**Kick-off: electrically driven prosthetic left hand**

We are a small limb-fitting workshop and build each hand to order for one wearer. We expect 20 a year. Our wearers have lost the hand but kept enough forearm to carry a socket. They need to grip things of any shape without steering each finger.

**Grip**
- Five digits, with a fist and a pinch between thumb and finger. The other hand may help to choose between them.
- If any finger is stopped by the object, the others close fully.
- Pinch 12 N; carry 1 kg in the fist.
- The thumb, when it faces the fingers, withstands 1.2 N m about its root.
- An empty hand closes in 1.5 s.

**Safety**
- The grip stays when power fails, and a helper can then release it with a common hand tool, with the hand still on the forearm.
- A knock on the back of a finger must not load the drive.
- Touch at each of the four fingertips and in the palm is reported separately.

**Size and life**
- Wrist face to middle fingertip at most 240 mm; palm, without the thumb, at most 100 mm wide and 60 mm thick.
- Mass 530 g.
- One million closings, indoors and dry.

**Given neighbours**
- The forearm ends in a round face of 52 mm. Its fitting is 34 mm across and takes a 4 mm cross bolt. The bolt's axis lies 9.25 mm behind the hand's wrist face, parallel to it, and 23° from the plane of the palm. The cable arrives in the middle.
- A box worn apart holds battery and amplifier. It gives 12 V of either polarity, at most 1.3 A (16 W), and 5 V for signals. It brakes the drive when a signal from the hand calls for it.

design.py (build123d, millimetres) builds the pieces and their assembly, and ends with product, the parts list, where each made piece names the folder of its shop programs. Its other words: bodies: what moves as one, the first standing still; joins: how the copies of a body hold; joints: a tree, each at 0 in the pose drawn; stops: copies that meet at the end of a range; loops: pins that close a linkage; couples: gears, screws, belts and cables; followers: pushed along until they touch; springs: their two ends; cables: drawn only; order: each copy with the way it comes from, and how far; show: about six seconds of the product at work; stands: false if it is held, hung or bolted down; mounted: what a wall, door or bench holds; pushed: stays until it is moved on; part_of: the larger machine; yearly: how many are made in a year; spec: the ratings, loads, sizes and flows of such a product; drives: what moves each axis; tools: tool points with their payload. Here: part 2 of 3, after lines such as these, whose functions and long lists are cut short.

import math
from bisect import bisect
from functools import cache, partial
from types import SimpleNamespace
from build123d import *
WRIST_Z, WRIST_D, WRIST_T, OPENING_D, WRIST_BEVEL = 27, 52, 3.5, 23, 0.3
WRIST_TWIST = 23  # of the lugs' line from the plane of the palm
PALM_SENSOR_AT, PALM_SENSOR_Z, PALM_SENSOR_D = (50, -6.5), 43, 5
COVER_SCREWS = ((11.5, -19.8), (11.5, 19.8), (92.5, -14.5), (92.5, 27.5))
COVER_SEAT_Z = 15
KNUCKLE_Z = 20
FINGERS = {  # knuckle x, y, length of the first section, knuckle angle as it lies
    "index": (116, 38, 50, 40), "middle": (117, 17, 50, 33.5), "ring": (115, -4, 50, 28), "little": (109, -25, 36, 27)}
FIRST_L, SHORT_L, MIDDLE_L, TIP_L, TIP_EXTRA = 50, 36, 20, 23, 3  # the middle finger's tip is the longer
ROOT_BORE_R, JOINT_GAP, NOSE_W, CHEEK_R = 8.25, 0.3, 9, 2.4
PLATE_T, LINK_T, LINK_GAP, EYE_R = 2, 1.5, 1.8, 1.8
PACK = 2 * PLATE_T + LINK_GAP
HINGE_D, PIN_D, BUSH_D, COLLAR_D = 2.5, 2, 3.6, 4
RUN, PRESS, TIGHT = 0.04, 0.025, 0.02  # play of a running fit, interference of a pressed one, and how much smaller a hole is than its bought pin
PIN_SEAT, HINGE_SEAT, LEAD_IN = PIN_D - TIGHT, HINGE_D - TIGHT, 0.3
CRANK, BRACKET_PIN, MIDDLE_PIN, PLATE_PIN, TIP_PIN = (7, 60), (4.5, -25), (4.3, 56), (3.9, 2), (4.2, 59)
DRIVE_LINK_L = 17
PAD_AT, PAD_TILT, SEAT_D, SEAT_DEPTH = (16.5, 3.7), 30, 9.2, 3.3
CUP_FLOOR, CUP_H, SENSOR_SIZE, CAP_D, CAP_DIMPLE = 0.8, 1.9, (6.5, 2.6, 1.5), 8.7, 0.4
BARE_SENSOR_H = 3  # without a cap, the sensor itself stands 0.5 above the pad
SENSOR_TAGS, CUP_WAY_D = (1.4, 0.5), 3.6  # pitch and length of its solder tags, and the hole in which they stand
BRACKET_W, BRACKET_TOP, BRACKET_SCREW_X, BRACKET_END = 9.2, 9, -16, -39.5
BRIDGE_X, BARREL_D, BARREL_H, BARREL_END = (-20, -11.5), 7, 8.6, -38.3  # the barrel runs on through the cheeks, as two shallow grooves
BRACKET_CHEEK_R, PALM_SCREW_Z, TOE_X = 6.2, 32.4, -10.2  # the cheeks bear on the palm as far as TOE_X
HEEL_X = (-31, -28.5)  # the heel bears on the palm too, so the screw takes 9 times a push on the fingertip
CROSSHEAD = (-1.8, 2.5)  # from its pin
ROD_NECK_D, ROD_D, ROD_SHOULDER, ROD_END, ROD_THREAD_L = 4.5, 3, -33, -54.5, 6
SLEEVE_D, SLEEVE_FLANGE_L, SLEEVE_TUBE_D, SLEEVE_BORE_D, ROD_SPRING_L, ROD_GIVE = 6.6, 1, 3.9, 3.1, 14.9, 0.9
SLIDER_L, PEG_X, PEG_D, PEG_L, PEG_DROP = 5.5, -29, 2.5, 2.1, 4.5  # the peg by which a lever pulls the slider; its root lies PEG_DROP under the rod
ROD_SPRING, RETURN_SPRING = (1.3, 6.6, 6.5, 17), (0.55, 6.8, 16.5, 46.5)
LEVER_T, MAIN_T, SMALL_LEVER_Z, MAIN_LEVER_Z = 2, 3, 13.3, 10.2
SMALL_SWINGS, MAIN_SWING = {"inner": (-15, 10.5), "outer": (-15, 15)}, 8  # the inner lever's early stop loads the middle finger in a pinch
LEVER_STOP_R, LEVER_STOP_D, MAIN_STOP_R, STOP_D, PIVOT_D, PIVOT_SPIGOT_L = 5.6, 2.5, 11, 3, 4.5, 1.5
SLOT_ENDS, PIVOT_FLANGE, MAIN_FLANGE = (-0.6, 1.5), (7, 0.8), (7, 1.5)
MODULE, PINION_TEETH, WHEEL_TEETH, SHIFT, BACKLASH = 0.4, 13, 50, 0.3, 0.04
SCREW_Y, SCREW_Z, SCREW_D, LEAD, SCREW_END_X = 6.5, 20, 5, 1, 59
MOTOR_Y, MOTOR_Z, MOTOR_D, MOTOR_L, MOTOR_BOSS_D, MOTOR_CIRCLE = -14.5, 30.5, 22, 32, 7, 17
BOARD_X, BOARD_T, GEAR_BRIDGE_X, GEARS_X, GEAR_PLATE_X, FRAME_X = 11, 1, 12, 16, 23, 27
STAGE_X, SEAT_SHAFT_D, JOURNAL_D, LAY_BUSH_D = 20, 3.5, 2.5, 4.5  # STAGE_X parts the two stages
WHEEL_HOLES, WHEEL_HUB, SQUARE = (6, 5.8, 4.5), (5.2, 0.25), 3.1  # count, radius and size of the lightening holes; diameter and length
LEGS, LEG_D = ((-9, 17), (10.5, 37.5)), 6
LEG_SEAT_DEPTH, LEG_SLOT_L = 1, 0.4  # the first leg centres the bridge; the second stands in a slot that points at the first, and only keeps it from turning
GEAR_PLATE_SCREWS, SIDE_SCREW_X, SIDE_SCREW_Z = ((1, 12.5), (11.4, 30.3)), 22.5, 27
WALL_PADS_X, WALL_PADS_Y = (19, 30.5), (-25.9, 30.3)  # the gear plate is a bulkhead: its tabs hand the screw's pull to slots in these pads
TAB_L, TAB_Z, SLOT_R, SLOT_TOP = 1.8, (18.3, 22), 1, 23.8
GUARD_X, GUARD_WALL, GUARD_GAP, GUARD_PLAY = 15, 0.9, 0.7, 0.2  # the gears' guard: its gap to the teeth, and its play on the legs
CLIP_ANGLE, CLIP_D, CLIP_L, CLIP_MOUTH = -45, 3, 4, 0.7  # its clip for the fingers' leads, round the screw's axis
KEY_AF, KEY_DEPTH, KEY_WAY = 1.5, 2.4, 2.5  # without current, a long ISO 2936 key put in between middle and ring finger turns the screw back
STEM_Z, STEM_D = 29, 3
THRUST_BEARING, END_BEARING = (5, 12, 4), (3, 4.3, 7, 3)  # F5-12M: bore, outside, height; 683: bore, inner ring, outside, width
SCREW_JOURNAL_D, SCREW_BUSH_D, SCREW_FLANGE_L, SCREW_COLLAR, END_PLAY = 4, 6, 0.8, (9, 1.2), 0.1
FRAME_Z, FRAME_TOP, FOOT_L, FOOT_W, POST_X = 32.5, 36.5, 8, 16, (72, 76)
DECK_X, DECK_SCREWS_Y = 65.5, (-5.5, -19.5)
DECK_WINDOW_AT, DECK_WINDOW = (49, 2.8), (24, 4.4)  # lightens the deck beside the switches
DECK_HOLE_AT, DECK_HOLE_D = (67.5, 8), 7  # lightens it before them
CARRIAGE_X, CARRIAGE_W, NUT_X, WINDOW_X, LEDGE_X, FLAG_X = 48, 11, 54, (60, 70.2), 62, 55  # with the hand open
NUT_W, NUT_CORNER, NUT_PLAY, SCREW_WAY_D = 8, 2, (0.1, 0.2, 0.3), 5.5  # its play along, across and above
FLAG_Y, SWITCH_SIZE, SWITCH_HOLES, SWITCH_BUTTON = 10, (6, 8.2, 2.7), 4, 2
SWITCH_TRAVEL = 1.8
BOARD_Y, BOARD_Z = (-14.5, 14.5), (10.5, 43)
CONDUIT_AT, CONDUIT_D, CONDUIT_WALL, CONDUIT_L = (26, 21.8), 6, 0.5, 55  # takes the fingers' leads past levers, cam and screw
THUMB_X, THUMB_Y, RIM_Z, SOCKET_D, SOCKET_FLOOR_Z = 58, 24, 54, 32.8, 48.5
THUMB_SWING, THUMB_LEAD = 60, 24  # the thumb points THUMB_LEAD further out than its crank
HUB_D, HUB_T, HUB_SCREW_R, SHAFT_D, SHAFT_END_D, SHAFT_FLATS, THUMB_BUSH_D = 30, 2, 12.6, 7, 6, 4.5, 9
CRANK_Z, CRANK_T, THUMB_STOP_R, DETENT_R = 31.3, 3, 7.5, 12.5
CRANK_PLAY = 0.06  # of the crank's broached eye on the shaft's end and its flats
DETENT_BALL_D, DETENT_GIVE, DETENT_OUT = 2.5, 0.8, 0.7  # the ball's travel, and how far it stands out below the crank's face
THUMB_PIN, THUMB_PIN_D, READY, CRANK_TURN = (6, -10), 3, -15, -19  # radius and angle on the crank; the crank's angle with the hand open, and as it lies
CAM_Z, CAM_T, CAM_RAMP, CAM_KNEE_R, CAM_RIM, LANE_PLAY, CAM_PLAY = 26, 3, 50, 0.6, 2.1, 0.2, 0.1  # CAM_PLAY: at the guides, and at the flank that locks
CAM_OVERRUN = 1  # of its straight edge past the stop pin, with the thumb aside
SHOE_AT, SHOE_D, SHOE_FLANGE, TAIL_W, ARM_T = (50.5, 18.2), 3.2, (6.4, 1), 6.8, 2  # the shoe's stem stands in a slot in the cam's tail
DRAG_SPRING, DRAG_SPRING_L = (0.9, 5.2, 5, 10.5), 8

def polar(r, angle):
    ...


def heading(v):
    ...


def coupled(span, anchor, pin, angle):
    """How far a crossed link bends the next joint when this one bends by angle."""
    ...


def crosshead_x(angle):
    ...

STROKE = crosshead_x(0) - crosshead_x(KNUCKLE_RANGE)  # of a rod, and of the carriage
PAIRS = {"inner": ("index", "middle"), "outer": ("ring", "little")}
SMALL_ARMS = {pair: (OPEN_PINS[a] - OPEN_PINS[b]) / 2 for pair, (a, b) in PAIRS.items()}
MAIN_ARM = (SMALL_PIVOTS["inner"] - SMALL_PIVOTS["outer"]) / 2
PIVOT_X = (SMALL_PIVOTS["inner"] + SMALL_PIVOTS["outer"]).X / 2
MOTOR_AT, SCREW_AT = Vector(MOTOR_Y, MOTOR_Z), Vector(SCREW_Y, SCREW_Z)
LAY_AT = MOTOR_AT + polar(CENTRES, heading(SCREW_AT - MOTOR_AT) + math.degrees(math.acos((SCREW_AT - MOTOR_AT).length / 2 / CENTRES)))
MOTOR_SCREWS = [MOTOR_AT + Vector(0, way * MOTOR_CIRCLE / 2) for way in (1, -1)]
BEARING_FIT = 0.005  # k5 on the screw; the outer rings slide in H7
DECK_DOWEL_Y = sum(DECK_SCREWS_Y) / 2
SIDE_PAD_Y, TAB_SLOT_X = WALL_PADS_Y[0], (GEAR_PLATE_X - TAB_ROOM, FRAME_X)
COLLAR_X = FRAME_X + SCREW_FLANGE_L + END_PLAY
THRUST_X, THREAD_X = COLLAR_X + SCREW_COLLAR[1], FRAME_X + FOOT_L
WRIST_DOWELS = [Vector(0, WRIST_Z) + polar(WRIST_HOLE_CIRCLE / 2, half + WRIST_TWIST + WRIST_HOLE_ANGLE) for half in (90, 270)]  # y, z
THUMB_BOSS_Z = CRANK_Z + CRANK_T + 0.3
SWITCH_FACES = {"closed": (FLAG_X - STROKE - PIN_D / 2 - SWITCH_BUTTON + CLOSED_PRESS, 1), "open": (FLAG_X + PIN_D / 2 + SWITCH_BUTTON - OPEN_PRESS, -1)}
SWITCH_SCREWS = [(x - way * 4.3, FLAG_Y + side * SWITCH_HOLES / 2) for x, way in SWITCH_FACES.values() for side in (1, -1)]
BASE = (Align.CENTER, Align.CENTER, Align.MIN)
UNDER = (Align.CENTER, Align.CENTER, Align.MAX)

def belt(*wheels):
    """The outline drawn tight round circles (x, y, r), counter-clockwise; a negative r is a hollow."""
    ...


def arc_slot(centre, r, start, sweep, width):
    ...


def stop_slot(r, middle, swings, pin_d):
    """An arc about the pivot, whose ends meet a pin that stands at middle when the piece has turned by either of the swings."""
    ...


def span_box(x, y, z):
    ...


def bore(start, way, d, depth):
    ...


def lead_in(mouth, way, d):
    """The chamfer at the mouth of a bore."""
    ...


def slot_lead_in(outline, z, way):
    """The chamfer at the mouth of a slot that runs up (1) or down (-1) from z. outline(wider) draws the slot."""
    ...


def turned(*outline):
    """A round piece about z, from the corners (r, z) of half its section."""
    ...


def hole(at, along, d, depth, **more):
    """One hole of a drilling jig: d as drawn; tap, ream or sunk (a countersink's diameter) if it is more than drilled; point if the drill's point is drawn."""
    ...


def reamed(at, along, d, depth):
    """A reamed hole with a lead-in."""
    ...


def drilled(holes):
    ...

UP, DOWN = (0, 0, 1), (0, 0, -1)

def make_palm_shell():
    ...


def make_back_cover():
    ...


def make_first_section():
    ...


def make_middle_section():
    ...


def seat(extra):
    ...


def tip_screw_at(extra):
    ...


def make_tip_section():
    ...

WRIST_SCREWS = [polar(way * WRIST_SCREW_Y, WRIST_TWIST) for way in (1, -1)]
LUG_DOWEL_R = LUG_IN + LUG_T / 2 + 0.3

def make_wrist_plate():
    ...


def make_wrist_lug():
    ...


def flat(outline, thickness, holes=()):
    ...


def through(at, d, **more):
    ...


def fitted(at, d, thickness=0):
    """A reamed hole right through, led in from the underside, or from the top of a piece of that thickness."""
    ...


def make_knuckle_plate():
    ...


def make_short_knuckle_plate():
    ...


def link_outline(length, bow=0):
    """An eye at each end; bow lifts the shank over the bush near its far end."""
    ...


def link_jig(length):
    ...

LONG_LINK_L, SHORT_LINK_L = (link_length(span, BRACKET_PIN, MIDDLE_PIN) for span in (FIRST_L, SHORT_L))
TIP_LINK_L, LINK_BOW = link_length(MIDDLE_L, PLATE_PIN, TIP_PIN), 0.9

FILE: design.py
def make_middle_link():
    return flat(link_outline(LONG_LINK_L, LINK_BOW), LINK_T, link_jig(LONG_LINK_L))


def make_short_middle_link():
    return flat(link_outline(SHORT_LINK_L, LINK_BOW), LINK_T, link_jig(SHORT_LINK_L))


def make_tip_link():
    return flat(link_outline(TIP_LINK_L), LINK_T, link_jig(TIP_LINK_L))


def make_drive_link():
    return flat(link_outline(DRIVE_LINK_L), LINK_T, link_jig(DRIVE_LINK_L))


def bush_outline(bore_d, *steps, mouth=False):
    """Half the section of a bush: steps are (diameter, length) from z = 0, with a lead-in at both ends, and one at the bore's upper mouth if a shaft enters there."""
    corners, z = [], 0
    for d, length in steps:
        corners += [(d / 2, z), (d / 2, z + length)]
        z += length
    (r0, _), (r1, _), lead, r = corners[0], corners[-1], 0.2, bore_d / 2
    return [(r, 0), (r0 - lead, 0), (r0, lead), *corners[1:-1], (r1, z - lead), (r1 - lead, z), *([(r + LEAD_IN, z), (r, z - LEAD_IN)] if mouth else [(r, z)])]


# Turned pieces that are no more than a section: name, corners (r, z)
SECTIONS = {
    "hinge_bush": bush_outline(HINGE_D + RUN, (BUSH_D + PRESS, PLATE_T + 0.05), (COLLAR_D, LINK_GAP), (BUSH_D + PRESS, PLATE_T + 0.05)),
    "tip_bush": bush_outline(HINGE_D + RUN, (BUSH_D + PRESS, NOSE_W + 0.1)),
    "layshaft_bush": bush_outline(JOURNAL_D, (LAY_BUSH_D + PRESS, 4), mouth=True),
    "thumb_bush": bush_outline(SHAFT_D, (THUMB_BUSH_D + PRESS, SOCKET_FLOOR_Z - THUMB_BOSS_Z + 0.2), (12, 0.5), mouth=True),
    "pivot_sleeve": bush_outline(3.1, (PIVOT_D - RUN, LEVER_T + 0.2), PIVOT_FLANGE),
    "main_pivot_sleeve": bush_outline(3.1, (PIVOT_D - RUN, PIVOT_SPIGOT_L + MAIN_T + 0.2), MAIN_FLANGE),
    "spring_sleeve": bush_outline(SLEEVE_BORE_D, (SLEEVE_TUBE_D, ROD_SPRING_L - ROD_GIVE), (SLEEVE_D, SLEEVE_FLANGE_L)),
    "screw_bush": bush_outline(SCREW_JOURNAL_D, (SCREW_BUSH_D + PRESS, FRAME_X - GEAR_PLATE_X), (THRUST_BEARING[1] - RUN, SCREW_FLANGE_L), mouth=True),
    "sensor_cup": [(CUP_WAY_D / 2, 0), (SEAT_D / 2 - 0.05, 0), (SEAT_D / 2 - 0.05, CUP_H), (SEAT_D / 2 - 0.9, CUP_H), (SEAT_D / 2 - 0.9, CUP_FLOOR), (CUP_WAY_D / 2, CUP_FLOOR)],
    "sensor_cap": [(0, 0), (CAP_D / 2, 0), (CAP_D / 2, 0.9), (CAP_D / 2 - 0.3, 1.2), (CAP_DIMPLE, 1.2), (0, 1.2 - CAP_DIMPLE)]}


def make_hinge_bush():  # its collar spaces the knuckle plates
    return turned(*SECTIONS["hinge_bush"])


def make_tip_bush():
    return turned(*SECTIONS["tip_bush"])


def make_layshaft_bush():
    return turned(*SECTIONS["layshaft_bush"])


def make_thumb_bush():
    return turned(*SECTIONS["thumb_bush"])


def make_pivot_sleeve():
    return turned(*SECTIONS["pivot_sleeve"])


def make_main_pivot_sleeve():
    return turned(*SECTIONS["main_pivot_sleeve"])


def make_spring_sleeve():  # its tube ends the rod spring's travel
    return turned(*SECTIONS["spring_sleeve"])


def make_screw_bush():  # its flange takes the screw's push in opening, and centres the gear plate in the frame
    return turned(*SECTIONS["screw_bush"])


def make_sensor_cup():
    return turned(*SECTIONS["sensor_cup"])


def make_sensor_cap():  # on ring and little finger; the other two sensors are bare
    return turned(*SECTIONS["sensor_cap"])


# ---- Knuckle bracket and spring rod

def bracket_outline():
    low, high = -BARREL_H / 2, BARREL_H / 2
    return belt((BRACKET_END + 0.5, low + 0.5, 0.5), (-15, low - 1.6, -1.6), (-11.5, -6.2, 1), (-4, -6.2, 1), (-0.3, -7.9, -1.6), (0, 0, BRACKET_CHEEK_R), (-7.8, -0.7, -1.6), (-8.6, -0.7, -1.6),
                (TOE_X - 1, 3, 1), (TOE_X - 0.5, BRACKET_TOP - 0.5, 0.5), (BRIDGE_X[0] + 0.5, BRACKET_TOP - 0.5, 0.5), (BRIDGE_X[0] - 1.6, high + 1.6, -1.6),
                (HEEL_X[1] + 1.6, high + 1.6, -1.6), (HEEL_X[1] - 0.5, BRACKET_TOP - 0.5, 0.5), (HEEL_X[0] + 0.5, BRACKET_TOP - 0.5, 0.5), (HEEL_X[0] - 1.6, high + 1.6, -1.6), (BRACKET_END + 0.5, high - 0.5, 0.5))


FORK_W, TUNNEL = PACK + 0.2, (-20.5, 2.6, 4.3)  # the drive link swings in the tunnel: its end, width and height
BRACKET_JIG = [*[reamed((at.X, -BRACKET_W / 2, at.Y), (0, 1, 0), d, BRACKET_W + 1) for at, d in ((Vector(), HINGE_SEAT), (polar(*BRACKET_PIN), PIN_SEAT))],
               hole((BRACKET_SCREW_X, 0, BRACKET_TOP), DOWN, 2.5, 5.7, tap=True)]


def make_knuckle_bracket():
    with BuildPart() as bracket:
        with BuildSketch(Plane.XZ):
            add(bracket_outline())
        extrude(amount=BRACKET_W / 2, both=True)
        with BuildSketch():
            with Locations((BRIDGE_X[1] + 15, 0)):
                RectangleRounded(30, FORK_W, 2.1)
        extrude(amount=10, both=True, mode=Mode.SUBTRACT)
        with BuildSketch(Plane.XY.offset(TUNNEL[2])):
            with Locations((TUNNEL[0] + 5, 0)):
                SlotOverall(10, TUNNEL[1])
        extrude(amount=-15, mode=Mode.SUBTRACT)
        add(bore((BARREL_END, 0, 0), (1, 0, 0), BARREL_D, BRACKET_CHEEK_R + 1 - BARREL_END), mode=Mode.SUBTRACT)
        add(bore((BRACKET_END, 0, 0), (1, 0, 0), ROD_NECK_D, 4), mode=Mode.SUBTRACT)
        add(drilled(BRACKET_JIG), mode=Mode.SUBTRACT)
    return bracket.part


ROD_SECTION = [(0, ROD_END), (ROD_D / 2 - 0.4, ROD_END), (ROD_D / 2, ROD_END + 0.4), (ROD_D / 2, ROD_SHOULDER), *[((ROD_NECK_D - RUN) / 2, z) for z in (ROD_SHOULDER, CROSSHEAD[0])],
               (BARREL_D / 2 - 0.33, CROSSHEAD[0]), (BARREL_D / 2 - 0.03, CROSSHEAD[0] + 0.3), (BARREL_D / 2 - 0.03, CROSSHEAD[1] - 0.3), (BARREL_D / 2 - 0.33, CROSSHEAD[1]), (0, CROSSHEAD[1])]
ROD_SLOT = (1.6, -2.6)  # width and floor
ROD_JIG = [hole((-BARREL_D / 2 - 0.5, 0, 0), (1, 0, 0), PIN_SEAT, BARREL_D + 1, ream=True)]


def make_finger_rod():  # along z from its pin
    with BuildPart() as rod:
        add(turned(*ROD_SECTION))
        with Locations((0, 0, ROD_SLOT[1])):
            Box(ROD_SLOT[0], 8, 8, align=BASE, mode=Mode.SUBTRACT)
        add(drilled(ROD_JIG), mode=Mode.SUBTRACT)
    return rod.part


PEG_Z = PEG_X - ROD_SHOULDER


def slider_outline():
    """With the keel from which the peg is cut."""
    half, hollow, low = PEG_D / 2 + 0.3, 2.2, 0.5 - PEG_DROP - PEG_L
    neck = -math.sqrt((SLEEVE_D / 2 + hollow) ** 2 - (half + hollow) ** 2) - 0.05
    return belt((0, 0, SLEEVE_D / 2), (-half - hollow, neck, -hollow), (0.5 - half, low, 0.5), (half - 0.5, low, 0.5), (half + hollow, neck, -hollow))


def make_rod_slider():  # along z from its rear face. It rides on the rod's thick neck, which takes the peg's moment
    with BuildPart() as slider:
        extrude(slider_outline(), amount=SLIDER_L, dir=UP)
        split(bisect_by=Plane.XZ.offset(PEG_DROP), keep=Keep.BOTTOM)
        add(bore((0, -PEG_DROP, PEG_Z), (0, -1, 0), PEG_D, PEG_L))
        chamfer(slider.edges().sort_by(Axis.Y)[0], LEAD_IN)
        add(drilled([reamed((0, 0, SLIDER_L), DOWN, ROD_NECK_D, SLIDER_L)]), mode=Mode.SUBTRACT)
    return slider.part


def coil(spring, length):
    with BuildPart() as tube:
        Cylinder(spring[1] / 2, length, align=BASE)
        Cylinder(spring[1] / 2 - spring[0], length, align=BASE, mode=Mode.SUBTRACT)
    return tube.part


RETURN_SPRING_L = {name: crosshead_x(angle) + CROSSHEAD[0] - BARREL_END for name, (_, _, _, angle) in FINGERS.items()}  # four springs alike, each drawn as its finger squeezes it


def make_rod_spring():  # 30 N/mm, from 63 N to 90
    return coil(ROD_SPRING, ROD_SPRING_L)


def make_index_return_spring():  # from 5.2 N to 7.6; the finger's weight asks 3.7 when it is straight, and 2.4 in a fist
    return coil(RETURN_SPRING, RETURN_SPRING_L["index"])


def make_middle_return_spring():
    return coil(RETURN_SPRING, RETURN_SPRING_L["middle"])


def make_ring_return_spring():
    return coil(RETURN_SPRING, RETURN_SPRING_L["ring"])


def make_little_return_spring():
    return coil(RETURN_SPRING, RETURN_SPRING_L["little"])


# ---- Balance levers: a pin in an arc ends the swing of each

INBOARD = {"inner": -1, "outer": 1}  # along y, from a small lever's pivot toward the main one


def small_lever_outline(pair):
    arm, way = SMALL_ARMS[pair] * INBOARD[pair], INBOARD[pair]
    tip = arm + Vector(0, way * SLOT_ENDS[1])
    waist = (0, way * LEVER_STOP_R / 2, 5.4)
    with BuildSketch() as outline:
        add(belt(waist, (tip.X, tip.Y, 2.8), waist, (-tip.X, -tip.Y, 2.8)))
        with Locations(*[(arm + Vector(0, way * sum(SLOT_ENDS) / 2)) * side for side in (1, -1)]):
            SlotCenterToCenter(SLOT_ENDS[1] - SLOT_ENDS[0], PEG_D + 0.2, rotation=90, mode=Mode.SUBTRACT)
        add(stop_slot(LEVER_STOP_R, 90 * way, SMALL_SWINGS[pair], LEVER_STOP_D), mode=Mode.SUBTRACT)
    return outline.sketch


PIVOT_JIG = [fitted((0, 0), PIVOT_D, LEVER_T)]


def make_inner_lever():  # index and middle finger
    return flat(small_lever_outline("inner"), LEVER_T, PIVOT_JIG)


def make_outer_lever():  # ring and little finger
    return flat(small_lever_outline("outer"), LEVER_T, PIVOT_JIG)


MAIN_ENDS = {pair: MAIN_ARM * -way for pair, way in INBOARD.items()}
MAIN_STOPS = {pair: MAIN_ENDS[pair] + Vector(0, way * LEVER_STOP_R) for pair, way in INBOARD.items()}
MAIN_JIG = [fitted((0, 0), PIVOT_D), *[through(p, 3, tap=True) for p in MAIN_ENDS.values()], *[fitted(p, LEVER_STOP_D - TIGHT, MAIN_T) for p in MAIN_STOPS.values()]]


def main_lever_outline():
    with BuildSketch() as outline:
        add(belt((MAIN_ARM.X, MAIN_ARM.Y, 3.8), (0, 0, 5.5), (-MAIN_ARM.X, -MAIN_ARM.Y, 3.8), (7.2, -8.4, -3), (MAIN_STOP_R - 0.8, 0, 5.6), (8.8, 8.6, -3)))
        add(stop_slot(MAIN_STOP_R, 0, (-MAIN_SWING, MAIN_SWING), STOP_D), mode=Mode.SUBTRACT)
    return outline.sketch


def make_main_lever():
    return flat(main_lever_outline(), MAIN_T, MAIN_JIG)


# ---- Gears and screw: about z, which is the hand's x

def gear_outline(teeth, shift):
    """Involute teeth of 20 degrees, the first on x."""
    pitch = MODULE * teeth / 2
    base, root, tip = pitch * math.cos(math.radians(20)), pitch - MODULE * (1.25 - shift), pitch + MODULE * (1 + shift)
    thick = MODULE * (math.pi / 2 + 2 * shift * math.tan(math.radians(20))) - BACKLASH

    def half(r):
        roll = lambda radius: math.tan(a := math.acos(min(base / radius, 1))) - a
        return math.degrees(thick / 2 / pitch + roll(pitch) - roll(r))
    edges, radii = [], [root + (tip - root) * k / 4 for k in range(5)]
    for a in (360 * k / teeth for k in range(teeth)):
        edges += [Edge.make_spline([polar(r, a - half(r)) for r in radii]), Edge.make_line(polar(tip, a - half(tip)), polar(tip, a + half(tip))),
                  Edge.make_spline([polar(r, a + half(r)) for r in radii[::-1]]), Edge.make_line(polar(root, a + half(root)), polar(root, a + 360 / teeth - half(root)))]
    return Face(Wire(edges))


GEARS = {  # teeth, shift, width, bore
    "motor_pinion": (PINION_TEETH, SHIFT, 3, 2 - PRESS), "lay_wheel": (WHEEL_TEETH, -SHIFT, 2.5, SEAT_SHAFT_D), "screw_wheel": (WHEEL_TEETH, -SHIFT, 3.5, SQUARE)}
WHEEL_JIG = [through(polar(WHEEL_HOLES[1], 360 * k / WHEEL_HOLES[0]), WHEEL_HOLES[2]) for k in range(WHEEL_HOLES[0])]


def gear_jig(name):
    teeth, _, _, bore_d = GEARS[name]
    return [*(WHEEL_JIG if teeth == WHEEL_TEETH else []), *([] if name == "screw_wheel" else [fitted((0, 0), bore_d, GEARS[name][2] if teeth == PINION_TEETH else 0)])]


def gear(name):
    teeth, shift, width, _ = GEARS[name]
    with BuildPart() as wheel:
        extrude(gear_outline(teeth, shift), amount=width, dir=UP)
        add(drilled(gear_jig(name)), mode=Mode.SUBTRACT)
    return wheel.part


def make_motor_pinion():  # pressed on against the shaft's other end
    return gear("motor_pinion")


def make_lay_wheel():
    return gear("lay_wheel")


def make_screw_wheel():  # slides on the screw's square, where the end bearing shuts it in
    with BuildPart() as wheel:
        add(gear("screw_wheel"))
        Cylinder(WHEEL_HUB[0] / 2, WHEEL_HUB[1], align=UNDER)
        Box(SQUARE, SQUARE, 10, mode=Mode.SUBTRACT)
    return wheel.part


def shaft_outline(start, *steps, lead=0.25):
    """Half the section of a shaft: steps are (diameter, where it ends), with a lead-in at both ends."""
    corners, z = [], start
    for d, end in steps:
        corners += [(d / 2, z), (d / 2, end)]
        z = end
    (r0, _), (r1, _) = corners[0], corners[-1]
    return [(0, start), (r0 - lead, start), (r0, start + lead), *corners[1:-1], (r1, z - lead), (r1 - lead, z), (0, z)]


LAY_TEETH = (GEARS_X + 0.1, STAGE_X + 0.2)


def layshaft_outline(blank_d):
    return shaft_outline(GEAR_BRIDGE_X + 0.3, (JOURNAL_D - RUN, LAY_TEETH[0]), (blank_d, LAY_TEETH[1]), (SEAT_SHAFT_D + PRESS, GEAR_PLATE_X - 0.1), (JOURNAL_D - RUN, FRAME_X - 0.3))


def make_layshaft():  # the second pinion is cut on it
    with BuildPart() as shaft:
        add(turned(*layshaft_outline(4)))
        with BuildSketch(Plane.XY.offset(LAY_TEETH[0])):
            add(gear_outline(PINION_TEETH, SHIFT))
        extrude(amount=LAY_TEETH[1] - LAY_TEETH[0], dir=UP)
    return shaft.part


SQUARE_X = (GEARS_X, STAGE_X - 0.2)
SCREW_SECTION = shaft_outline(GEAR_BRIDGE_X - 0.5, (END_BEARING[0] + BEARING_FIT, GEARS_X), (SCREW_JOURNAL_D - RUN, COLLAR_X), (SCREW_COLLAR[0], THRUST_X),
                              (THRUST_BEARING[0] + BEARING_FIT, THREAD_X - 2.5), (3.6, THREAD_X), (SCREW_D, SCREW_END_X), lead=0.4)
SCREW_SLOT = (0.6, 1.2)  # a screwdriver turns it on the bench
KEY_HOLE, KEY_LEAD_IN = hole((0, 0, SCREW_END_X), DOWN, KEY_AF, KEY_DEPTH + 1, point=True), 2.2  # the lead-in is a cone of 60 degrees, so deep


def make_lead_screw():  # M5 x 1: a lead angle of 4.2 degrees, so it holds without current
    with BuildPart() as screw:
        add(turned(*SCREW_SECTION))
        with Locations((0, 0, SCREW_SECTION[0][1])):
            Box(SCREW_SLOT[0], 4, SCREW_SLOT[1], align=BASE, mode=Mode.SUBTRACT)
        with BuildSketch(Plane.XY.offset(SQUARE_X[0])):
            Circle(SCREW_JOURNAL_D)
            Rectangle(SQUARE - RUN, SQUARE - RUN, mode=Mode.SUBTRACT)
        extrude(amount=SQUARE_X[1] - SQUARE_X[0], mode=Mode.SUBTRACT)
        add(drilled([KEY_HOLE]), mode=Mode.SUBTRACT)
        with Locations((0, 0, SCREW_END_X)):
            Cone(0, KEY_LEAD_IN * math.tan(math.radians(30)), KEY_LEAD_IN, align=UNDER, mode=Mode.SUBTRACT)
        with BuildSketch(Plane.XY.offset(SCREW_END_X)):
            RegularPolygon((KEY_AF + RUN) / 2, 6, major_radius=False)
        extrude(amount=-KEY_DEPTH, mode=Mode.SUBTRACT)
    return screw.part


NUT_JIG = [hole((-NUT_W / 2, 0, 0), (1, 0, 0), SCREW_D, NUT_W + 2 * LEAD, tap=True, pitch=LEAD, sunk=SCREW_D + 0.4)]


def nut_outline(along=0, across=0, corner=NUT_CORNER):
    with BuildSketch() as outline:
        RectangleRounded(NUT_W + along, NUT_W + across, corner)
    return outline.sketch


def make_drive_nut():  # a cube, tapped M5 x 1: it slips into the carriage's pocket and finds the screw's line
    with BuildPart() as nut:
        extrude(nut_outline(), amount=NUT_W / 2, both=True)
        chamfer(nut.edges().group_by(Axis.Z)[-1], LEAD_IN)
        add(drilled(NUT_JIG), mode=Mode.SUBTRACT)
    return nut.part


# ---- Gearbox, frame and carriage. The two plates are drawn in the hand's y and z, with z along its x.

EAR_X = SIDE_SCREW_X - 2.5


def ear_outline():
    return belt(*[(SIDE_PAD_Y + dy, SIDE_SCREW_Z + dz, 1) for dy, dz in ((1, -2), (5.5, -2), (5.5, 2), (1, 2))])


def gear_plate_outline():
    """The cam's tail passes through the hollow beside the frame."""
    edge, (left, right), (low, high), r, hollow = SCREW_Y + FOOT_W / 2, WALL_PADS_Y, TAB_Z, 0.5, 1.6
    return belt((MOTOR_Y, MOTOR_SCREWS[0].Y - 1.1, 4), (left + 1, SIDE_SCREW_Z + 2, 1), (left + r, SIDE_SCREW_Z - 1.2, r), (left - TAB_L + 0.2, high + hollow, -hollow),
                (left - TAB_L + r, high - r, r), (left - TAB_L + r, low + r, r), (*GEAR_PLATE_SCREWS[0], 3.2), (edge - 4, 14, 4), (right + TAB_L - r, low + r, r), (right + TAB_L - r, high - r, r),
                (right + TAB_L - 0.6, high + hollow, -hollow), (right - 2.5, high + 3, 2), (CONDUIT_AT[0] - 1.5, high + 3, 2),
                (CONDUIT_AT[0] - 5.2, CAM_Z + 0.1, -hollow), (edge + hollow, CAM_Z + 0.1, -hollow), (edge - 4, LEGS[1][1], 4))


GEAR_PLATE_JIG = [*[hole((*p, GEAR_PLATE_X), UP, 2.2, 5, sunk=4.6) for p in (*GEAR_PLATE_SCREWS, *[(v.X, v.Y) for v in MOTOR_SCREWS])],
                  *[hole((*p, GEARS_X - 1), UP, 2, 8, tap=True) for p in LEGS],
                  hole((SIDE_PAD_Y, SIDE_SCREW_Z, SIDE_SCREW_X), (1, 0, 0), 2, 4.2, tap=True)]
GEAR_PLATE_BORES = {"the motor": ((MOTOR_Y, MOTOR_Z), MOTOR_BOSS_D), "the layshaft's bush": ((LAY_AT.X, LAY_AT.Y), LAY_BUSH_D), "the stem": ((SCREW_Y, STEM_Z), STEM_D + RUN),
                    "the screw's bush": ((SCREW_Y, SCREW_Z), SCREW_BUSH_D), "the conduit": (CONDUIT_AT, CONDUIT_D + 0.1)}


def make_gear_plate():
    with BuildPart() as plate:
        with BuildSketch(Plane.XY.offset(GEAR_PLATE_X)):
            add(gear_plate_outline())
        extrude(amount=FRAME_X - GEAR_PLATE_X)
        with BuildSketch(Plane.XY.offset(GEARS_X - 1)):
            with Locations(*LEGS):
                Circle((LEG_D - RUN / 2) / 2)
        extrude(amount=GEAR_PLATE_X - GEARS_X + 1)
        with BuildSketch(Plane.XY.offset(EAR_X)):
            add(ear_outline())
        extrude(amount=GEAR_PLATE_X - EAR_X)
        add(drilled([*[reamed((*p, FRAME_X), DOWN, d, FRAME_X - GEAR_PLATE_X) for p, d in GEAR_PLATE_BORES.values()], *GEAR_PLATE_JIG]), mode=Mode.SUBTRACT)
    return plate.part


def make_conduit():
    return ring(CONDUIT_D - 2 * CONDUIT_WALL, CONDUIT_D, CONDUIT_L)


def gear_bridge_outline(wider=0):
    return belt((*LEGS[0], 4.2 + wider), (SCREW_Y, SCREW_Z, 5.2 + wider), (*LEGS[1], 4.2 + wider), (LAY_AT.X, LAY_AT.Y, 4 + wider))

def leg_slot(wider=0):
    with BuildSketch() as outline:
        with Locations(LEGS[1]):
            SlotCenterToCenter(LEG_SLOT_L, LEG_D + RUN / 2 + 2 * wider, rotation=heading(Vector(LEGS[1]) - Vector(LEGS[0])))
    return outline.sketch


GEAR_BRIDGE_HOLES = [*[(p, 2.2, None) for p in LEGS], (LEGS[0], LEG_D, LEG_SEAT_DEPTH), ((LAY_AT.X, LAY_AT.Y), LAY_BUSH_D, None),
                     ((SCREW_Y, SCREW_Z), END_BEARING[2] - 1.2, None), ((SCREW_Y, SCREW_Z), END_BEARING[2], END_BEARING[3] + END_PLAY)]  # where, d, depth


def make_gear_bridge():
    with BuildPart() as bridge:
        with BuildSketch(Plane.XY.offset(GEAR_BRIDGE_X)):
            add(gear_bridge_outline())
        extrude(amount=GEARS_X - GEAR_BRIDGE_X)
        add([bore((*p, GEARS_X), DOWN, d, depth or 5) for p, d, depth in GEAR_BRIDGE_HOLES], mode=Mode.SUBTRACT)
        add([lead_in((*p, GEARS_X), DOWN, d) for p, d, depth in GEAR_BRIDGE_HOLES if depth or d == LAY_BUSH_D], mode=Mode.SUBTRACT)
        extrude(Pos(0, 0, GEARS_X) * leg_slot(), amount=-LEG_SEAT_DEPTH, mode=Mode.SUBTRACT)
        add(slot_lead_in(leg_slot, GEARS_X, -1), mode=Mode.SUBTRACT)
    return bridge.part


GUARD_R, GUARD_PINION_R = (MODULE * (teeth / 2 + 1 + shift) + GUARD_GAP for teeth, shift in ((WHEEL_TEETH, -SHIFT), (PINION_TEETH, SHIFT)))
CLIP_AT = SCREW_AT + polar(GUARD_R + GUARD_WALL + CLIP_D / 2, CLIP_ANGLE)


def guard_outline(wall=0):
    leg = LEG_D / 2 + GUARD_PLAY + wall
    return belt((*LEGS[0], leg), (SCREW_Y, SCREW_Z, GUARD_R + wall), (*LEGS[1], leg), (LAY_AT.X, LAY_AT.Y, GUARD_R + wall), (MOTOR_Y, MOTOR_Z, GUARD_PINION_R + wall))


def make_gear_guard():  # keeps all leads off the gears. It sits on the plate's legs, and the bridge shuts it in
    with BuildPart() as guard:
        with BuildSketch(Plane.XY.offset(GUARD_X)):
            add(guard_outline(GUARD_WALL))
        extrude(amount=GEAR_PLATE_X - GUARD_X)
        with BuildSketch(Plane.XY.offset(GUARD_X)):
            with Locations(Pos(CLIP_AT) * Rot(0, 0, CLIP_ANGLE)):
                Circle(CLIP_D / 2 + GUARD_WALL)
                Circle(CLIP_D / 2, mode=Mode.SUBTRACT)
                Rectangle(CLIP_D, CLIP_MOUTH, align=(Align.MIN, Align.CENTER), mode=Mode.SUBTRACT)
        extrude(amount=CLIP_L)
        extrude(Pos(0, 0, GUARD_X + GUARD_WALL) * guard_outline(), amount=GEAR_PLATE_X, dir=UP, mode=Mode.SUBTRACT)
        extrude(Pos(0, 0, GUARD_X) * gear_bridge_outline(0.3), amount=GEARS_X + 0.1 - GUARD_X, dir=UP, mode=Mode.SUBTRACT)
        add(span_box((FRAME_Y[1], 25), (CAM_Z - 0.5, CAM_Z + CAM_T + 0.5), (STAGE_X, GEAR_PLATE_X)), mode=Mode.SUBTRACT)  # for the cam's tail
    return guard.part


FRAME_Y = (SCREW_Y - FOOT_W / 2, SCREW_Y + FOOT_W / 2)
FOOT_Z, POST_Z, DECK_W = 10, STEM_Z - 3.2, 8
FLAG_WAY = (FLAG_X - STROKE - 0.6, FLAG_X + 0.6, PIN_D + 0.4)  # from, to, width
THRUST_SEAT_DEPTH, FOOT_BORE_D = THRUST_X + THRUST_BEARING[2] - FRAME_X, 7


def frame_outline():
    (y0, y1), half = FRAME_Y, DECK_W / 2
    return belt((FRAME_X, y0, 0), (DECK_X - half - 3.2, y0 - 3.2, -3.2), (DECK_X, DECK_SCREWS_Y[1], half), (DECK_X + half + 3.2, y0 - 3.2, -3.2), (POST_X[1] - 1, y0 + 1, 1), (POST_X[1] - 1, y1 - 1, 1), (FRAME_X, y1, 0))


def deck_window():
    with BuildSketch() as outline:
        with Locations(DECK_WINDOW_AT):
            SlotOverall(*DECK_WINDOW)
    return outline.sketch


FRAME_JIG = [*[hole((DECK_X, y, FRAME_TOP), DOWN, 2.5, 5, tap=True) for y in DECK_SCREWS_Y], reamed((DECK_X, DECK_DOWEL_Y, FRAME_TOP), DOWN, PIN_SEAT, 5),
             *[hole((x, y, FRAME_TOP), DOWN, 1.6, 4.5, tap=True) for x, y in SWITCH_SCREWS],
             *[hole((FRAME_X, y, z), (1, 0, 0), 2, FOOT_L + 0.5, tap=True) for y, z in GEAR_PLATE_SCREWS],
             hole((FRAME_X, SCREW_Y, STEM_Z), (1, 0, 0), STEM_D - TIGHT, FOOT_L + 1, ream=True), reamed((POST_X[1], SCREW_Y, STEM_Z), (-1, 0, 0), STEM_D - TIGHT, FOOT_L + 1)]


def make_frame():
    with BuildPart() as frame:
        with BuildSketch(Plane.XY.offset(FOOT_Z)):
            add(frame_outline())
        extrude(amount=FRAME_TOP - FOOT_Z)
        add(span_box((FRAME_X + FOOT_L, POST_X[0]), (-30, 30), (0, FRAME_Z)), mode=Mode.SUBTRACT)
        add(span_box((POST_X[0] - 1, 80), (-30, 30), (0, POST_Z)), mode=Mode.SUBTRACT)
        add(span_box((POST_X[0] - 1, 80), (-30, FRAME_Y[0]), (0, FRAME_Z)), mode=Mode.SUBTRACT)
        with BuildSketch(Plane.XY.offset(FRAME_Z)):
            with Locations(((FLAG_WAY[0] + FLAG_WAY[1]) / 2, FLAG_Y)):
                SlotCenterToCenter(FLAG_WAY[1] - FLAG_WAY[0], FLAG_WAY[2])
            add(deck_window())
            with Locations(DECK_HOLE_AT):
                Circle(DECK_HOLE_D / 2)
        extrude(amount=5, mode=Mode.SUBTRACT)
        add([bore((FRAME_X, SCREW_Y, SCREW_Z), (1, 0, 0), d, depth) for d, depth in ((THRUST_BEARING[1], THRUST_SEAT_DEPTH), (FOOT_BORE_D, FOOT_L + 1))], mode=Mode.SUBTRACT)
        add(lead_in((FRAME_X, SCREW_Y, SCREW_Z), (1, 0, 0), THRUST_BEARING[1]), mode=Mode.SUBTRACT)
        add(drilled(FRAME_JIG), mode=Mode.SUBTRACT)
    return frame.part


CARRIAGE_Y, CARRIAGE_Z = (SCREW_Y - CARRIAGE_W / 2, SCREW_Y + CARRIAGE_W / 2), (SMALL_LEVER_Z, STEM_Z + 3)
CAM_Y = (SHOE_AT[1] - TAIL_W / 2, THUMB_Y + THUMB_STOP_R - STOP_D / 2 - 0.15)  # its edges run on the carriage's ledge and on the thumb's stop pin
ARM_X, ARM_Z = (CARRIAGE_X, 2 * SHOE_AT[0] - CARRIAGE_X + 1), (CAM_Z + CAM_T, CAM_Z + CAM_T + ARM_T)  # the cam hangs under the arm
LEDGE_Y, ARM_END_Y = CAM_Y[0] - CAM_PLAY, SHOE_AT[1] + TAIL_W / 2
NOSE_STEP = (PIVOT_X + 5.5, MAIN_LEVER_Z + 8)  # x, z: the key passes over the rest of the nose


def carriage_outline():
    """Seen from the side, with the window in which the screw's end runs."""
    (z0, z1), nose, step, (x, z) = CARRIAGE_Z, PIVOT_X + MAIN_STOP_R + 3.5, POST_X[0] - 0.8, NOSE_STEP
    with BuildSketch() as outline:
        add(belt((CARRIAGE_X + 0.5, z0 + 0.5, 0.5), (nose - 0.5, z0 + 0.5, 0.5), (nose - 0.5, z - 0.5, 0.5), (x + 1.6, z + 1.6, -1.6), (x - 1, POST_Z - 3.2, 1), (x - 3.5, POST_Z - 1.6, 1),
                 (step + 2.1, POST_Z + 1.5, -2.1), (step - 0.5, z1 - 0.5, 0.5), (CARRIAGE_X + 0.5, z1 - 0.5, 0.5)))
        with Locations((sum(WINDOW_X) / 2, SCREW_Z)):
            RectangleRounded(WINDOW_X[1] - WINDOW_X[0], SCREW_D + 2, 1.6, mode=Mode.SUBTRACT)
    return outline.sketch


def nut_pocket():
    return Pos(NUT_X, SCREW_Y, CARRIAGE_Z[0]) * nut_outline(*NUT_PLAY[:2], corner=NUT_CORNER - 0.3)


POCKET_DEPTH, SPIGOT_SEAT = SCREW_Z + NUT_W / 2 + NUT_PLAY[2] - CARRIAGE_Z[0], reamed((PIVOT_X, SCREW_Y, CARRIAGE_Z[0]), UP, PIVOT_D, PIVOT_SPIGOT_L)
CARRIAGE_JIG = [hole((CARRIAGE_X, SCREW_Y, SCREW_Z), (1, 0, 0), SCREW_WAY_D, 15),
                reamed((POST_X[0] - 0.8, SCREW_Y, STEM_Z), (-1, 0, 0), STEM_D + RUN, 25), reamed((FLAG_X, FLAG_Y, CARRIAGE_Z[1]), DOWN, PIN_SEAT, 4.3),
                reamed((*SHOE_AT, ARM_Z[0]), UP, SHOE_D, ARM_T + 1), hole((NOSE_STEP[0] + 1, SCREW_Y, SCREW_Z), (-1, 0, 0), KEY_WAY, 10),
                hole((PIVOT_X, SCREW_Y, CARRIAGE_Z[0]), UP, 3, 8, tap=True), reamed((PIVOT_X + MAIN_STOP_R, SCREW_Y, CARRIAGE_Z[0]), UP, STOP_D - TIGHT, 9)]


def make_carriage():  # as it stands with the hand open
    with BuildPart() as carriage:
        with BuildSketch(Plane.XZ.offset(-CARRIAGE_Y[1])):
            add(carriage_outline())
        extrude(amount=CARRIAGE_W)
        add(span_box((CARRIAGE_X, LEDGE_X), (CARRIAGE_Y[1], LEDGE_Y), (CAM_Z, ARM_Z[1])))
        add(span_box(ARM_X, (LEDGE_Y, ARM_END_Y), ARM_Z))
        extrude(nut_pocket(), amount=POCKET_DEPTH, mode=Mode.SUBTRACT)
        add(drilled([SPIGOT_SEAT, *CARRIAGE_JIG]), mode=Mode.SUBTRACT)
    return carriage.part


def board_outline():
    """Seen from the wrist, so x is the hand's -y."""
    with BuildSketch() as outline:
        with Locations((-sum(BOARD_Y) / 2, sum(BOARD_Z) / 2)):
            RectangleRounded(BOARD_Y[1] - BOARD_Y[0], BOARD_Z[1] - BOARD_Z[0], 1)
        with Locations(*[(-y, z) for y, z in LEGS]):
            Circle(1.1, mode=Mode.SUBTRACT)
        with Locations((-SCREW_Y, SCREW_Z)):
            Circle(2, mode=Mode.SUBTRACT)
    return outline.sketch


def make_terminal_board():
    return flat(board_outline(), BOARD_T)


# ---- Thumb pivot and cam

HUB_Z = SOCKET_FLOOR_Z + 0.5
HUB_SECTION = shaft_outline(CRANK_Z + 0.1, (SHAFT_END_D, CRANK_Z + CRANK_T), (SHAFT_D - RUN, HUB_Z), (HUB_D - RUN, HUB_Z + HUB_T))
HUB_SCREWS = [polar(way * HUB_SCREW_R, 90 + THUMB_LEAD) for way in (1, -1)]
HUB_JIG = [*[hole((p.X, p.Y, HUB_Z), UP, 2.2, 3, sunk=4) for p in HUB_SCREWS], hole((0, 0, CRANK_Z + 0.1), UP, 2.5, 6, tap=True)]


def make_thumb_hub():
    with BuildPart() as hub:
        add(turned(*HUB_SECTION))
        with Locations(*[(way * (SHAFT_FLATS / 2 + 2), 0, CRANK_Z + CRANK_T) for way in (1, -1)]):
            Box(4, 8, CRANK_T, align=UNDER, mode=Mode.SUBTRACT)
        add(drilled(HUB_JIG), mode=Mode.SUBTRACT)
    return hub.part


def crank_eye(stock=0):
    with BuildSketch() as outline:
        Circle((SHAFT_END_D + CRANK_PLAY) / 2 - stock)
        Rectangle(SHAFT_FLATS + CRANK_PLAY - 2 * stock, 2 * SHAFT_END_D, mode=Mode.INTERSECT)
    return outline.sketch


def crank_outline(stock=0):
    """The inner arc ends its swing. In the outer one the detent's ball is free, from facing to READY. Stock is left in the eye for the broach."""
    pin, (inner, outer), rim = polar(*THUMB_PIN), (polar(DETENT_R, 90 + way * THUMB_SWING / 2) for way in (1, -1)), 3.4
    with BuildSketch() as outline:
        add(belt((0, 0, 5.2), (pin.X, pin.Y, THUMB_PIN_D / 2 + 1.7), (outer.X, outer.Y, rim), (0, 0, DETENT_R + rim), (inner.X, inner.Y, rim)))
        add(stop_slot(THUMB_STOP_R, 90, (-THUMB_SWING / 2, THUMB_SWING / 2), STOP_D), mode=Mode.SUBTRACT)
        add(arc_slot(Vector(0, 0), DETENT_R, 90 - READY, READY + THUMB_SWING / 2, DETENT_BALL_D - 0.1), mode=Mode.SUBTRACT)
        add(crank_eye(stock), mode=Mode.SUBTRACT)
    return outline.sketch


# The ball holds the thumb aside, and keeps it from opening past READY, with 280 N mm; the cam's drag gives 100 at most
CRANK_JIG = [through(polar(DETENT_R, 90 - THUMB_SWING / 2), 2.2), fitted(polar(*THUMB_PIN), THUMB_PIN_D - TIGHT)]


def make_thumb_crank():
    return flat(crank_outline(), CRANK_T, CRANK_JIG)


def thumb_pin_at(turn):
    return Vector(THUMB_X, THUMB_Y) + polar(THUMB_PIN[0], THUMB_PIN[1] + turn)


def on_ramp(turn):
    """Where on the cam the pin is, at that turn of the crank."""
    ready, y = thumb_pin_at(READY), thumb_pin_at(turn).Y
    return Vector(ready.X + (ready.Y - y) / math.tan(math.radians(CAM_RAMP)), y)


def cam_shift(turn):
    """How far the cam then stands ahead of its place with the hand open."""
    return thumb_pin_at(turn).X - on_ramp(turn).X


SLIPS = (cam_shift(-THUMB_SWING / 2), cam_shift(THUMB_SWING / 2) + STROKE + 0.3)  # on the carriage: hand open and thumb facing, fist and thumb aside
LANE_TOP, LANE_FOOT = on_ramp(THUMB_SWING / 2), on_ramp(-THUMB_SWING / 2) + polar((LANE_PLAY - CAM_PLAY) / math.sin(math.radians(CAM_RAMP)), -CAM_RAMP)
LANE_END, LANE_R = LANE_FOOT + Vector(STROKE, 0), THUMB_PIN_D / 2 + LANE_PLAY


def cam_outline():
    """As it stands with the hand open. Its outer edge lies along the stop pin wherever the cam stands, so the thumb's pin can't cock it."""
    (inner, outer), tail, r = CAM_Y, SHOE_AT[0] - SLIPS[1], CAM_RIM
    shoulder = THUMB_X - cam_shift(THUMB_SWING / 2) - CAM_OVERRUN
    return belt((tail, SHOE_AT[1], TAIL_W / 2), (LEDGE_X - SLIPS[0], inner + r, r), (LANE_END.X, LANE_END.Y, LANE_R + r), (THUMB_X + STROKE - SLIPS[0], outer - r, r),
                (shoulder, outer - r, r), (shoulder - 2 * r, SHOE_AT[1] + TAIL_W / 2 + r, -r))


def cam_lane():
    """The ramp, and the long rest that locks the thumb."""
    knee = LANE_FOOT + polar((LANE_R + CAM_KNEE_R) / math.cos(math.radians(CAM_RAMP / 2)), 90 - CAM_RAMP / 2)
    return belt(*[(p.X, p.Y, LANE_R) for p in (LANE_TOP, LANE_FOOT, LANE_END)], (knee.X, knee.Y, -CAM_KNEE_R))


def cam_slot():
    with BuildSketch() as outline:
        with Locations((SHOE_AT[0] - sum(SLIPS) / 2, SHOE_AT[1])):
            SlotOverall(SLIPS[1] - SLIPS[0] + SHOE_D, SHOE_D + CAM_PLAY)
    return outline.sketch


def make_thumb_cam():  # 1.2 N m on the thumb is 260 N on the rest's flank, and the stop pin backs the edge behind it
    with BuildPart() as cam:
        with BuildSketch():
            add(cam_outline())
            add([cam_lane(), cam_slot()], mode=Mode.SUBTRACT)
        extrude(amount=CAM_T)
    return cam.part


SHOE_L = CAM_T + ARM_T + DRAG_SPRING_L
SHOE_SECTION = shaft_outline(-SHOE_FLANGE[1], (SHOE_FLANGE[0], 0), (SHOE_D - RUN, SHOE_L), lead=0.2)
SHOE_JIG = [hole((0, 0, SHOE_L), DOWN, 2, 4.5, tap=True)]


def make_drag_shoe():  # draws the cam up against the carriage's arm
    with BuildPart() as shoe:
        add(turned(*SHOE_SECTION))
        add(drilled(SHOE_JIG), mode=Mode.SUBTRACT)
    return shoe.part


def make_drag_spring():  # 42 N on two greased faces: the cam slips at 8 to 13 N
    return coil(DRAG_SPRING, DRAG_SPRING_L)


# ---- Bought parts, to their sizes

def dowel(d, length):
    return turned(*shaft_outline(0, (d, length), lead=d / 10))


HEADS = {  # standard and thread: diameter and height of the head
    ("ISO4762", 2): (3.8, 2), ("ISO7380", 2.5): (4.7, 1.4), ("ISO7380", 3): (5.7, 1.65), ("ISO10642", 2): (4.5, 1.24),
    ("ISO1207", 1.6): (3, 1.1), ("ISO1207", 2): (3.8, 1.3), ("ISO1207", 2.5): (4.5, 1.6), ("ISO1580", 2.5): (5, 1.5), ("ISO1580", 3): (6, 1.8), ("ISO2009", 2): (3.8, 0.9), ("ISO2009", 2.5): (4.9, 1.2)}
SUNK, SOCKET = ("ISO10642", "ISO2009"), ("ISO4762", "ISO7380", "ISO10642")


def screw(standard, d, length):
    across, high = HEADS[standard, d]
    r, top = across / 2, 0 if standard in SUNK else high
    head = [(d / 2, -high), (r, 0)] if standard in SUNK else [(d / 2, 0), (r, 0), (r, 0.3 * high), (0.6 * r, high)] if standard == "ISO7380" else [(d / 2, 0), (r, 0), (r, high - 0.25), (r - 0.25, high)]
    with BuildPart() as part:
        add(turned((0, -length), (0.4 * d, -length), (d / 2, 0.1 * d - length), *head, (0, top)))
        with BuildSketch(Plane.XY.offset(top)):
            RegularPolygon(0.33 * d, 6, major_radius=False) if standard in SOCKET else Rectangle(across + 1, 0.27 * d)
        extrude(amount=-0.5 * high, mode=Mode.SUBTRACT)
    return part.part


def set_screw(d, length):
    with BuildPart() as part:
        add(turned((0, -length), (0.3 * d, -length), (d / 2, 0.2 * d - length), (d / 2, -0.1 * d), (0.4 * d, 0), (0, 0)))
        Box(d + 1, 0.16 * d, 0.7 * d, mode=Mode.SUBTRACT)
    return part.part


def ring(inside, outside, width):
    return turned((inside / 2, 0), (outside / 2, 0), (outside / 2, width), (inside / 2, width))


def bearing_ring(sizes, outer):
    bore_d, middle, outside, width = sizes
    return ring(middle + 0.1, outside, width) if outer else ring(bore_d, middle, width)


def thrust_washer(housing):
    """The shaft washer with the balls, or the housing washer."""
    bore_d, outside, height = THRUST_BEARING
    return ring(bore_d + 0.2, outside, 0.3 * height) if housing else ring(bore_d, outside - 0.2, 0.7 * height)


def make_rod_nut():
    with BuildPart() as nut:
        with BuildSketch():
            RegularPolygon(5.5 / 2, 6, major_radius=False)
        extrude(amount=2.4)
        Cylinder(2.6, 4, align=BASE)
        Cylinder(1.5, 4, align=BASE, mode=Mode.SUBTRACT)
    return nut.part


MOTOR_TAGS = (22, 42)  # angles of the two solder tags round the brush cap


def make_motor():  # from its face along z; the shaft points the other way
    with BuildPart() as motor:
        add(turned((1.05, -1.5), (MOTOR_BOSS_D / 2 - 0.01, -1.5), (MOTOR_BOSS_D / 2 - 0.01, 0), (MOTOR_D / 2, 0), (MOTOR_D / 2, MOTOR_L - 0.6), (MOTOR_D / 2 - 0.6, MOTOR_L), (1.05, MOTOR_L)))
        with Locations((0, MOTOR_CIRCLE / 2), (0, -MOTOR_CIRCLE / 2)):
            Cylinder(1, 3, align=BASE, mode=Mode.SUBTRACT)
        with Locations(*[Pos(0, 0, MOTOR_L - 2.5) * Rot(0, 0, a) * Pos(MOTOR_D / 2 + 0.5, 0, 0) for a in MOTOR_TAGS]):
            Box(2, 1.4, 0.4)
    return motor.part


def make_motor_shaft():
    return turned(*shaft_outline(STAGE_X - FRAME_X - 0.3, (2, MOTOR_L), lead=0.2))


def make_limit_switch():  # its button points along x
    deep, wide, high = SWITCH_SIZE
    with BuildPart() as switch:
        add(span_box((-deep, 0), (-wide / 2, wide / 2), (0, high)))
        add([bore((-4.3, way * SWITCH_HOLES / 2, 0), UP, 1.7, high) for way in (1, -1)], mode=Mode.SUBTRACT)
        add(bore((0, 0, high / 2), (-1, 0, 0), 1.5, 1.5 + SWITCH_TRAVEL), mode=Mode.SUBTRACT)
        with Locations(*[(-deep - 0.7, y, high / 2) for y in (-1, 1)]):
            Box(1.6, 0.8, 0.3)
    return switch.part


def make_switch_button():
    return Solid.make_cylinder(0.72, SWITCH_BUTTON + 1.5, Plane((-1.5, 0, SWITCH_SIZE[2] / 2), z_dir=(1, 0, 0)))


def tip_sensor(height):
    with BuildPart() as sensor:
        with BuildSketch():
            SlotOverall(*SENSOR_SIZE[:2])
        extrude(amount=height)
        with GridLocations(SENSOR_TAGS[0], 0, 2, 1):
            Box(0.3, 0.6, SENSOR_TAGS[1], align=UNDER)
    return sensor.part


def make_tip_sensor():
    return tip_sensor(SENSOR_SIZE[2])


def make_bare_sensor():
    return tip_sensor(BARE_SENSOR_H)


def make_palm_sensor():
    return turned((0, 0), (PALM_SENSOR_D / 2, 0), (PALM_SENSOR_D / 2, 0.9), (PALM_SENSOR_D / 2 - 0.7, 1.5), (0, 1.7))


def make_detent():  # from the crank's face
    with BuildPart() as plunger:
        add(turned((DETENT_BALL_D / 2 + 0.02, 0.1), (1.6, 0.1), (2, 0.5), (2, 9.1), (0, 9.1), (0, DETENT_BALL_D + 0.1), (DETENT_BALL_D / 2 + 0.02, DETENT_BALL_D + 0.1)))
        with Locations((0, 0, 9.1)):
            Box(5, 0.6, 1.6, mode=Mode.SUBTRACT)
    return plunger.part


def make_detent_ball():
    return Solid.make_sphere(DETENT_BALL_D / 2, Plane((0, 0, DETENT_BALL_D / 2 - DETENT_OUT)))



X, Y, Z = Vector(1, 0, 0), Vector(0, 1, 0), Vector(0, 0, 1)
ALONG_X, FLIP = Plane.YZ.location, Rot(180, 0, 0)  # ALONG_X turns a piece's x, y, z into the hand's y, z, x
WRIST = Plane((0, 0, WRIST_Z), x_dir=(0, polar(1, WRIST_TWIST).X, polar(1, WRIST_TWIST).Y), z_dir=-X).location
BOARD = Plane((BOARD_X, 0, 0), x_dir=-Y, z_dir=-X).location


def spot(place, x, z=0, y=0):
    return (place * Pos(x, y, z)).position


def across(y, x=0, z=0):
    """Lays a piece across the finger, from y toward the little finger's side."""
    return Pos(x, y, z) * Rot(90, 0, 0)


def pinned(at, length):
    return Pos(at) * across(length / 2)


def linking(a, b):
    return Pos(a) * Rot(0, -heading(Vector(b.X - a.X, b.Z - a.Z)), 0) * across(LINK_T / 2)


def finger(name):
    x, y, length, knuckle = FINGERS[name]
    bend = coupled(length, BRACKET_PIN, MIDDLE_PIN, knuckle)
    f = SimpleNamespace(name=name, number=list(FINGERS).index(name) + 1, length=length, angles=(knuckle, bend, coupled(MIDDLE_L, PLATE_PIN, TIP_PIN, bend)))
    f.bracket = Pos(x, y, KNUCKLE_Z)
    f.rod = f.bracket * Pos(crosshead_x(knuckle), 0, 0)
    f.first = f.bracket * Rot(0, -knuckle, 0)
    f.middle = f.first * Pos(length, 0, 0) * Rot(0, -bend, 0)
    f.tip = f.middle * Pos(MIDDLE_L, 0, 0) * Rot(0, -f.angles[2], 0)
    f.floor, f.tip_screw = (place(TIP_EXTRA if name == "middle" else 0) for place in (seat, tip_screw_at))
    f.seat = f.tip * f.floor.location
    f.crank_pin, f.bracket_pin, f.middle_pin, f.plate_pin, f.tip_pin = (spot(place, *tuple(polar(*pin))[:2]) for place, pin in (
        (f.first, CRANK), (f.bracket, BRACKET_PIN), (f.middle, MIDDLE_PIN), (f.first * Pos(length, 0, 0), PLATE_PIN), (f.tip, TIP_PIN)))
    f.peg = Vector(f.rod.position.X + PEG_X, y)
    return f


HAND = {name: finger(name) for name in FINGERS}
ALL = list(HAND.values())
LONG, LITTLE = ALL[:3], ALL[3]


def lever_pose():
    """Tilt of the small levers, tilt of the main one, and how far the carriage has come."""
    tilts, pivots = {}, {}
    for pair, (a, b) in PAIRS.items():
        span = HAND[a].peg - HAND[b].peg
        tilts[pair] = heading(span) - math.degrees(math.acos(2 * SMALL_ARMS[pair].X / span.length))
    main = 0
    for _ in range(8):
        for pair, (a, b) in PAIRS.items():
            middle, end = (HAND[a].peg + HAND[b].peg) / 2, MAIN_ENDS[pair].rotate(Axis.Z, main)
            pivots[pair] = middle.X + (middle.Y - SCREW_Y - end.Y) * math.tan(math.radians(tilts[pair]))
        main = math.degrees(math.acos((pivots["inner"] - pivots["outer"]) / 2 / MAIN_ARM.length)) - heading(MAIN_ARM)
    return tilts, main, PIVOT_X - sum(pivots.values()) / 2


SMALL_TILTS, MAIN_TILT, CLOSED_BY = lever_pose()
CARRIAGE = Pos(-CLOSED_BY, 0, 0)
MAIN = CARRIAGE * Pos(PIVOT_X, SCREW_Y, MAIN_LEVER_Z) * Rot(0, 0, MAIN_TILT)
SMALL = {pair: MAIN * Pos(end.X, end.Y, SMALL_LEVER_Z - MAIN_LEVER_Z) * Rot(0, 0, SMALL_TILTS[pair] - MAIN_TILT) for pair, end in MAIN_ENDS.items()}
CAM, SHOE = Pos(cam_shift(CRANK_TURN), 0, CAM_Z), CARRIAGE * Pos(*SHOE_AT, CAM_Z)
DETENT = Pos(THUMB_X, THUMB_Y + DETENT_R, CRANK_Z + CRANK_T)
PIVOT = Pos(THUMB_X, THUMB_Y, 0) * Rot(0, 0, CRANK_TURN)
SWITCHES = {name: Pos(x, FLAG_Y, FRAME_TOP) * Rot(0, 0, 90 - 90 * way) for name, (x, way) in SWITCH_FACES.items()}
SPRING_X = ROD_SHOULDER - SLEEVE_FLANGE_L - ROD_SPRING_L  # the rod spring's rear end, from the rod's pin
WASHER_T, BOARD_GAP, EAR_SCREW_Y = 0.5, GEAR_BRIDGE_X - BOARD_X, FINGERS["little"][1] - 13.3
SMALL_SCREW_UP = MAIN_LEVER_Z + MAIN_T + LEVER_T + 0.2 + PIVOT_FLANGE[1] - SMALL_LEVER_Z


def in_gearbox(at, x, turn=0):
    return ALONG_X * Pos(Vector(at) + Z * x) * Rot(0, 0, turn)


def meshing(wheel, pinion):
    """The turn that puts a gap of the wheel before the pinion."""
    return heading(pinion - wheel) + 180 / WHEEL_TEETH


if __name__ == "__main__":
    plate, short_plate, first, middle, tip = make_knuckle_plate(), make_short_knuckle_plate(), make_first_section(), make_middle_section(), make_tip_section()
    bracket, rod, sleeve, hinge_bush, pivot_sleeve = make_knuckle_bracket(), make_finger_rod(), make_spring_sleeve(), make_hinge_bush(), make_pivot_sleeve()
    short_pin, long_pin, hinge_pin, lug, switch = dowel(PIN_D, 5), dowel(PIN_D, 10), dowel(HINGE_D, 14), make_wrist_lug(), make_limit_switch()
    assembly = Compound(children=[
        Location() * make_palm_shell(),  # Palm shell-1
        Location() * make_back_cover(),  # Back cover-1
        *[Pos(x, y, COVER_SEAT_Z) * FLIP * screw("ISO1207", 2.5, 8) for x, y in COVER_SCREWS],  # Cover screw
        Pos(*PALM_SENSOR_AT, PALM_SENSOR_Z) * make_palm_sensor(),  # Palm sensor-1
        WRIST * make_wrist_plate(),  # Wrist plate-1
        *[WRIST * Pos(p) * screw("ISO1580", 3, 8) for p in WRIST_SCREWS],  # Wrist screw
        *[in_gearbox(p, WRIST_T - 2) * short_pin for p in WRIST_DOWELS],  # Wrist dowel
        *[WRIST * Rot(0, 0, a) * lug for a in (0, 180)],  # Wrist lug
        *[WRIST * Pos(way * LUG_DOWEL_R, 0, -3.2) * short_pin for way in (1, -1)],  # Lug dowel
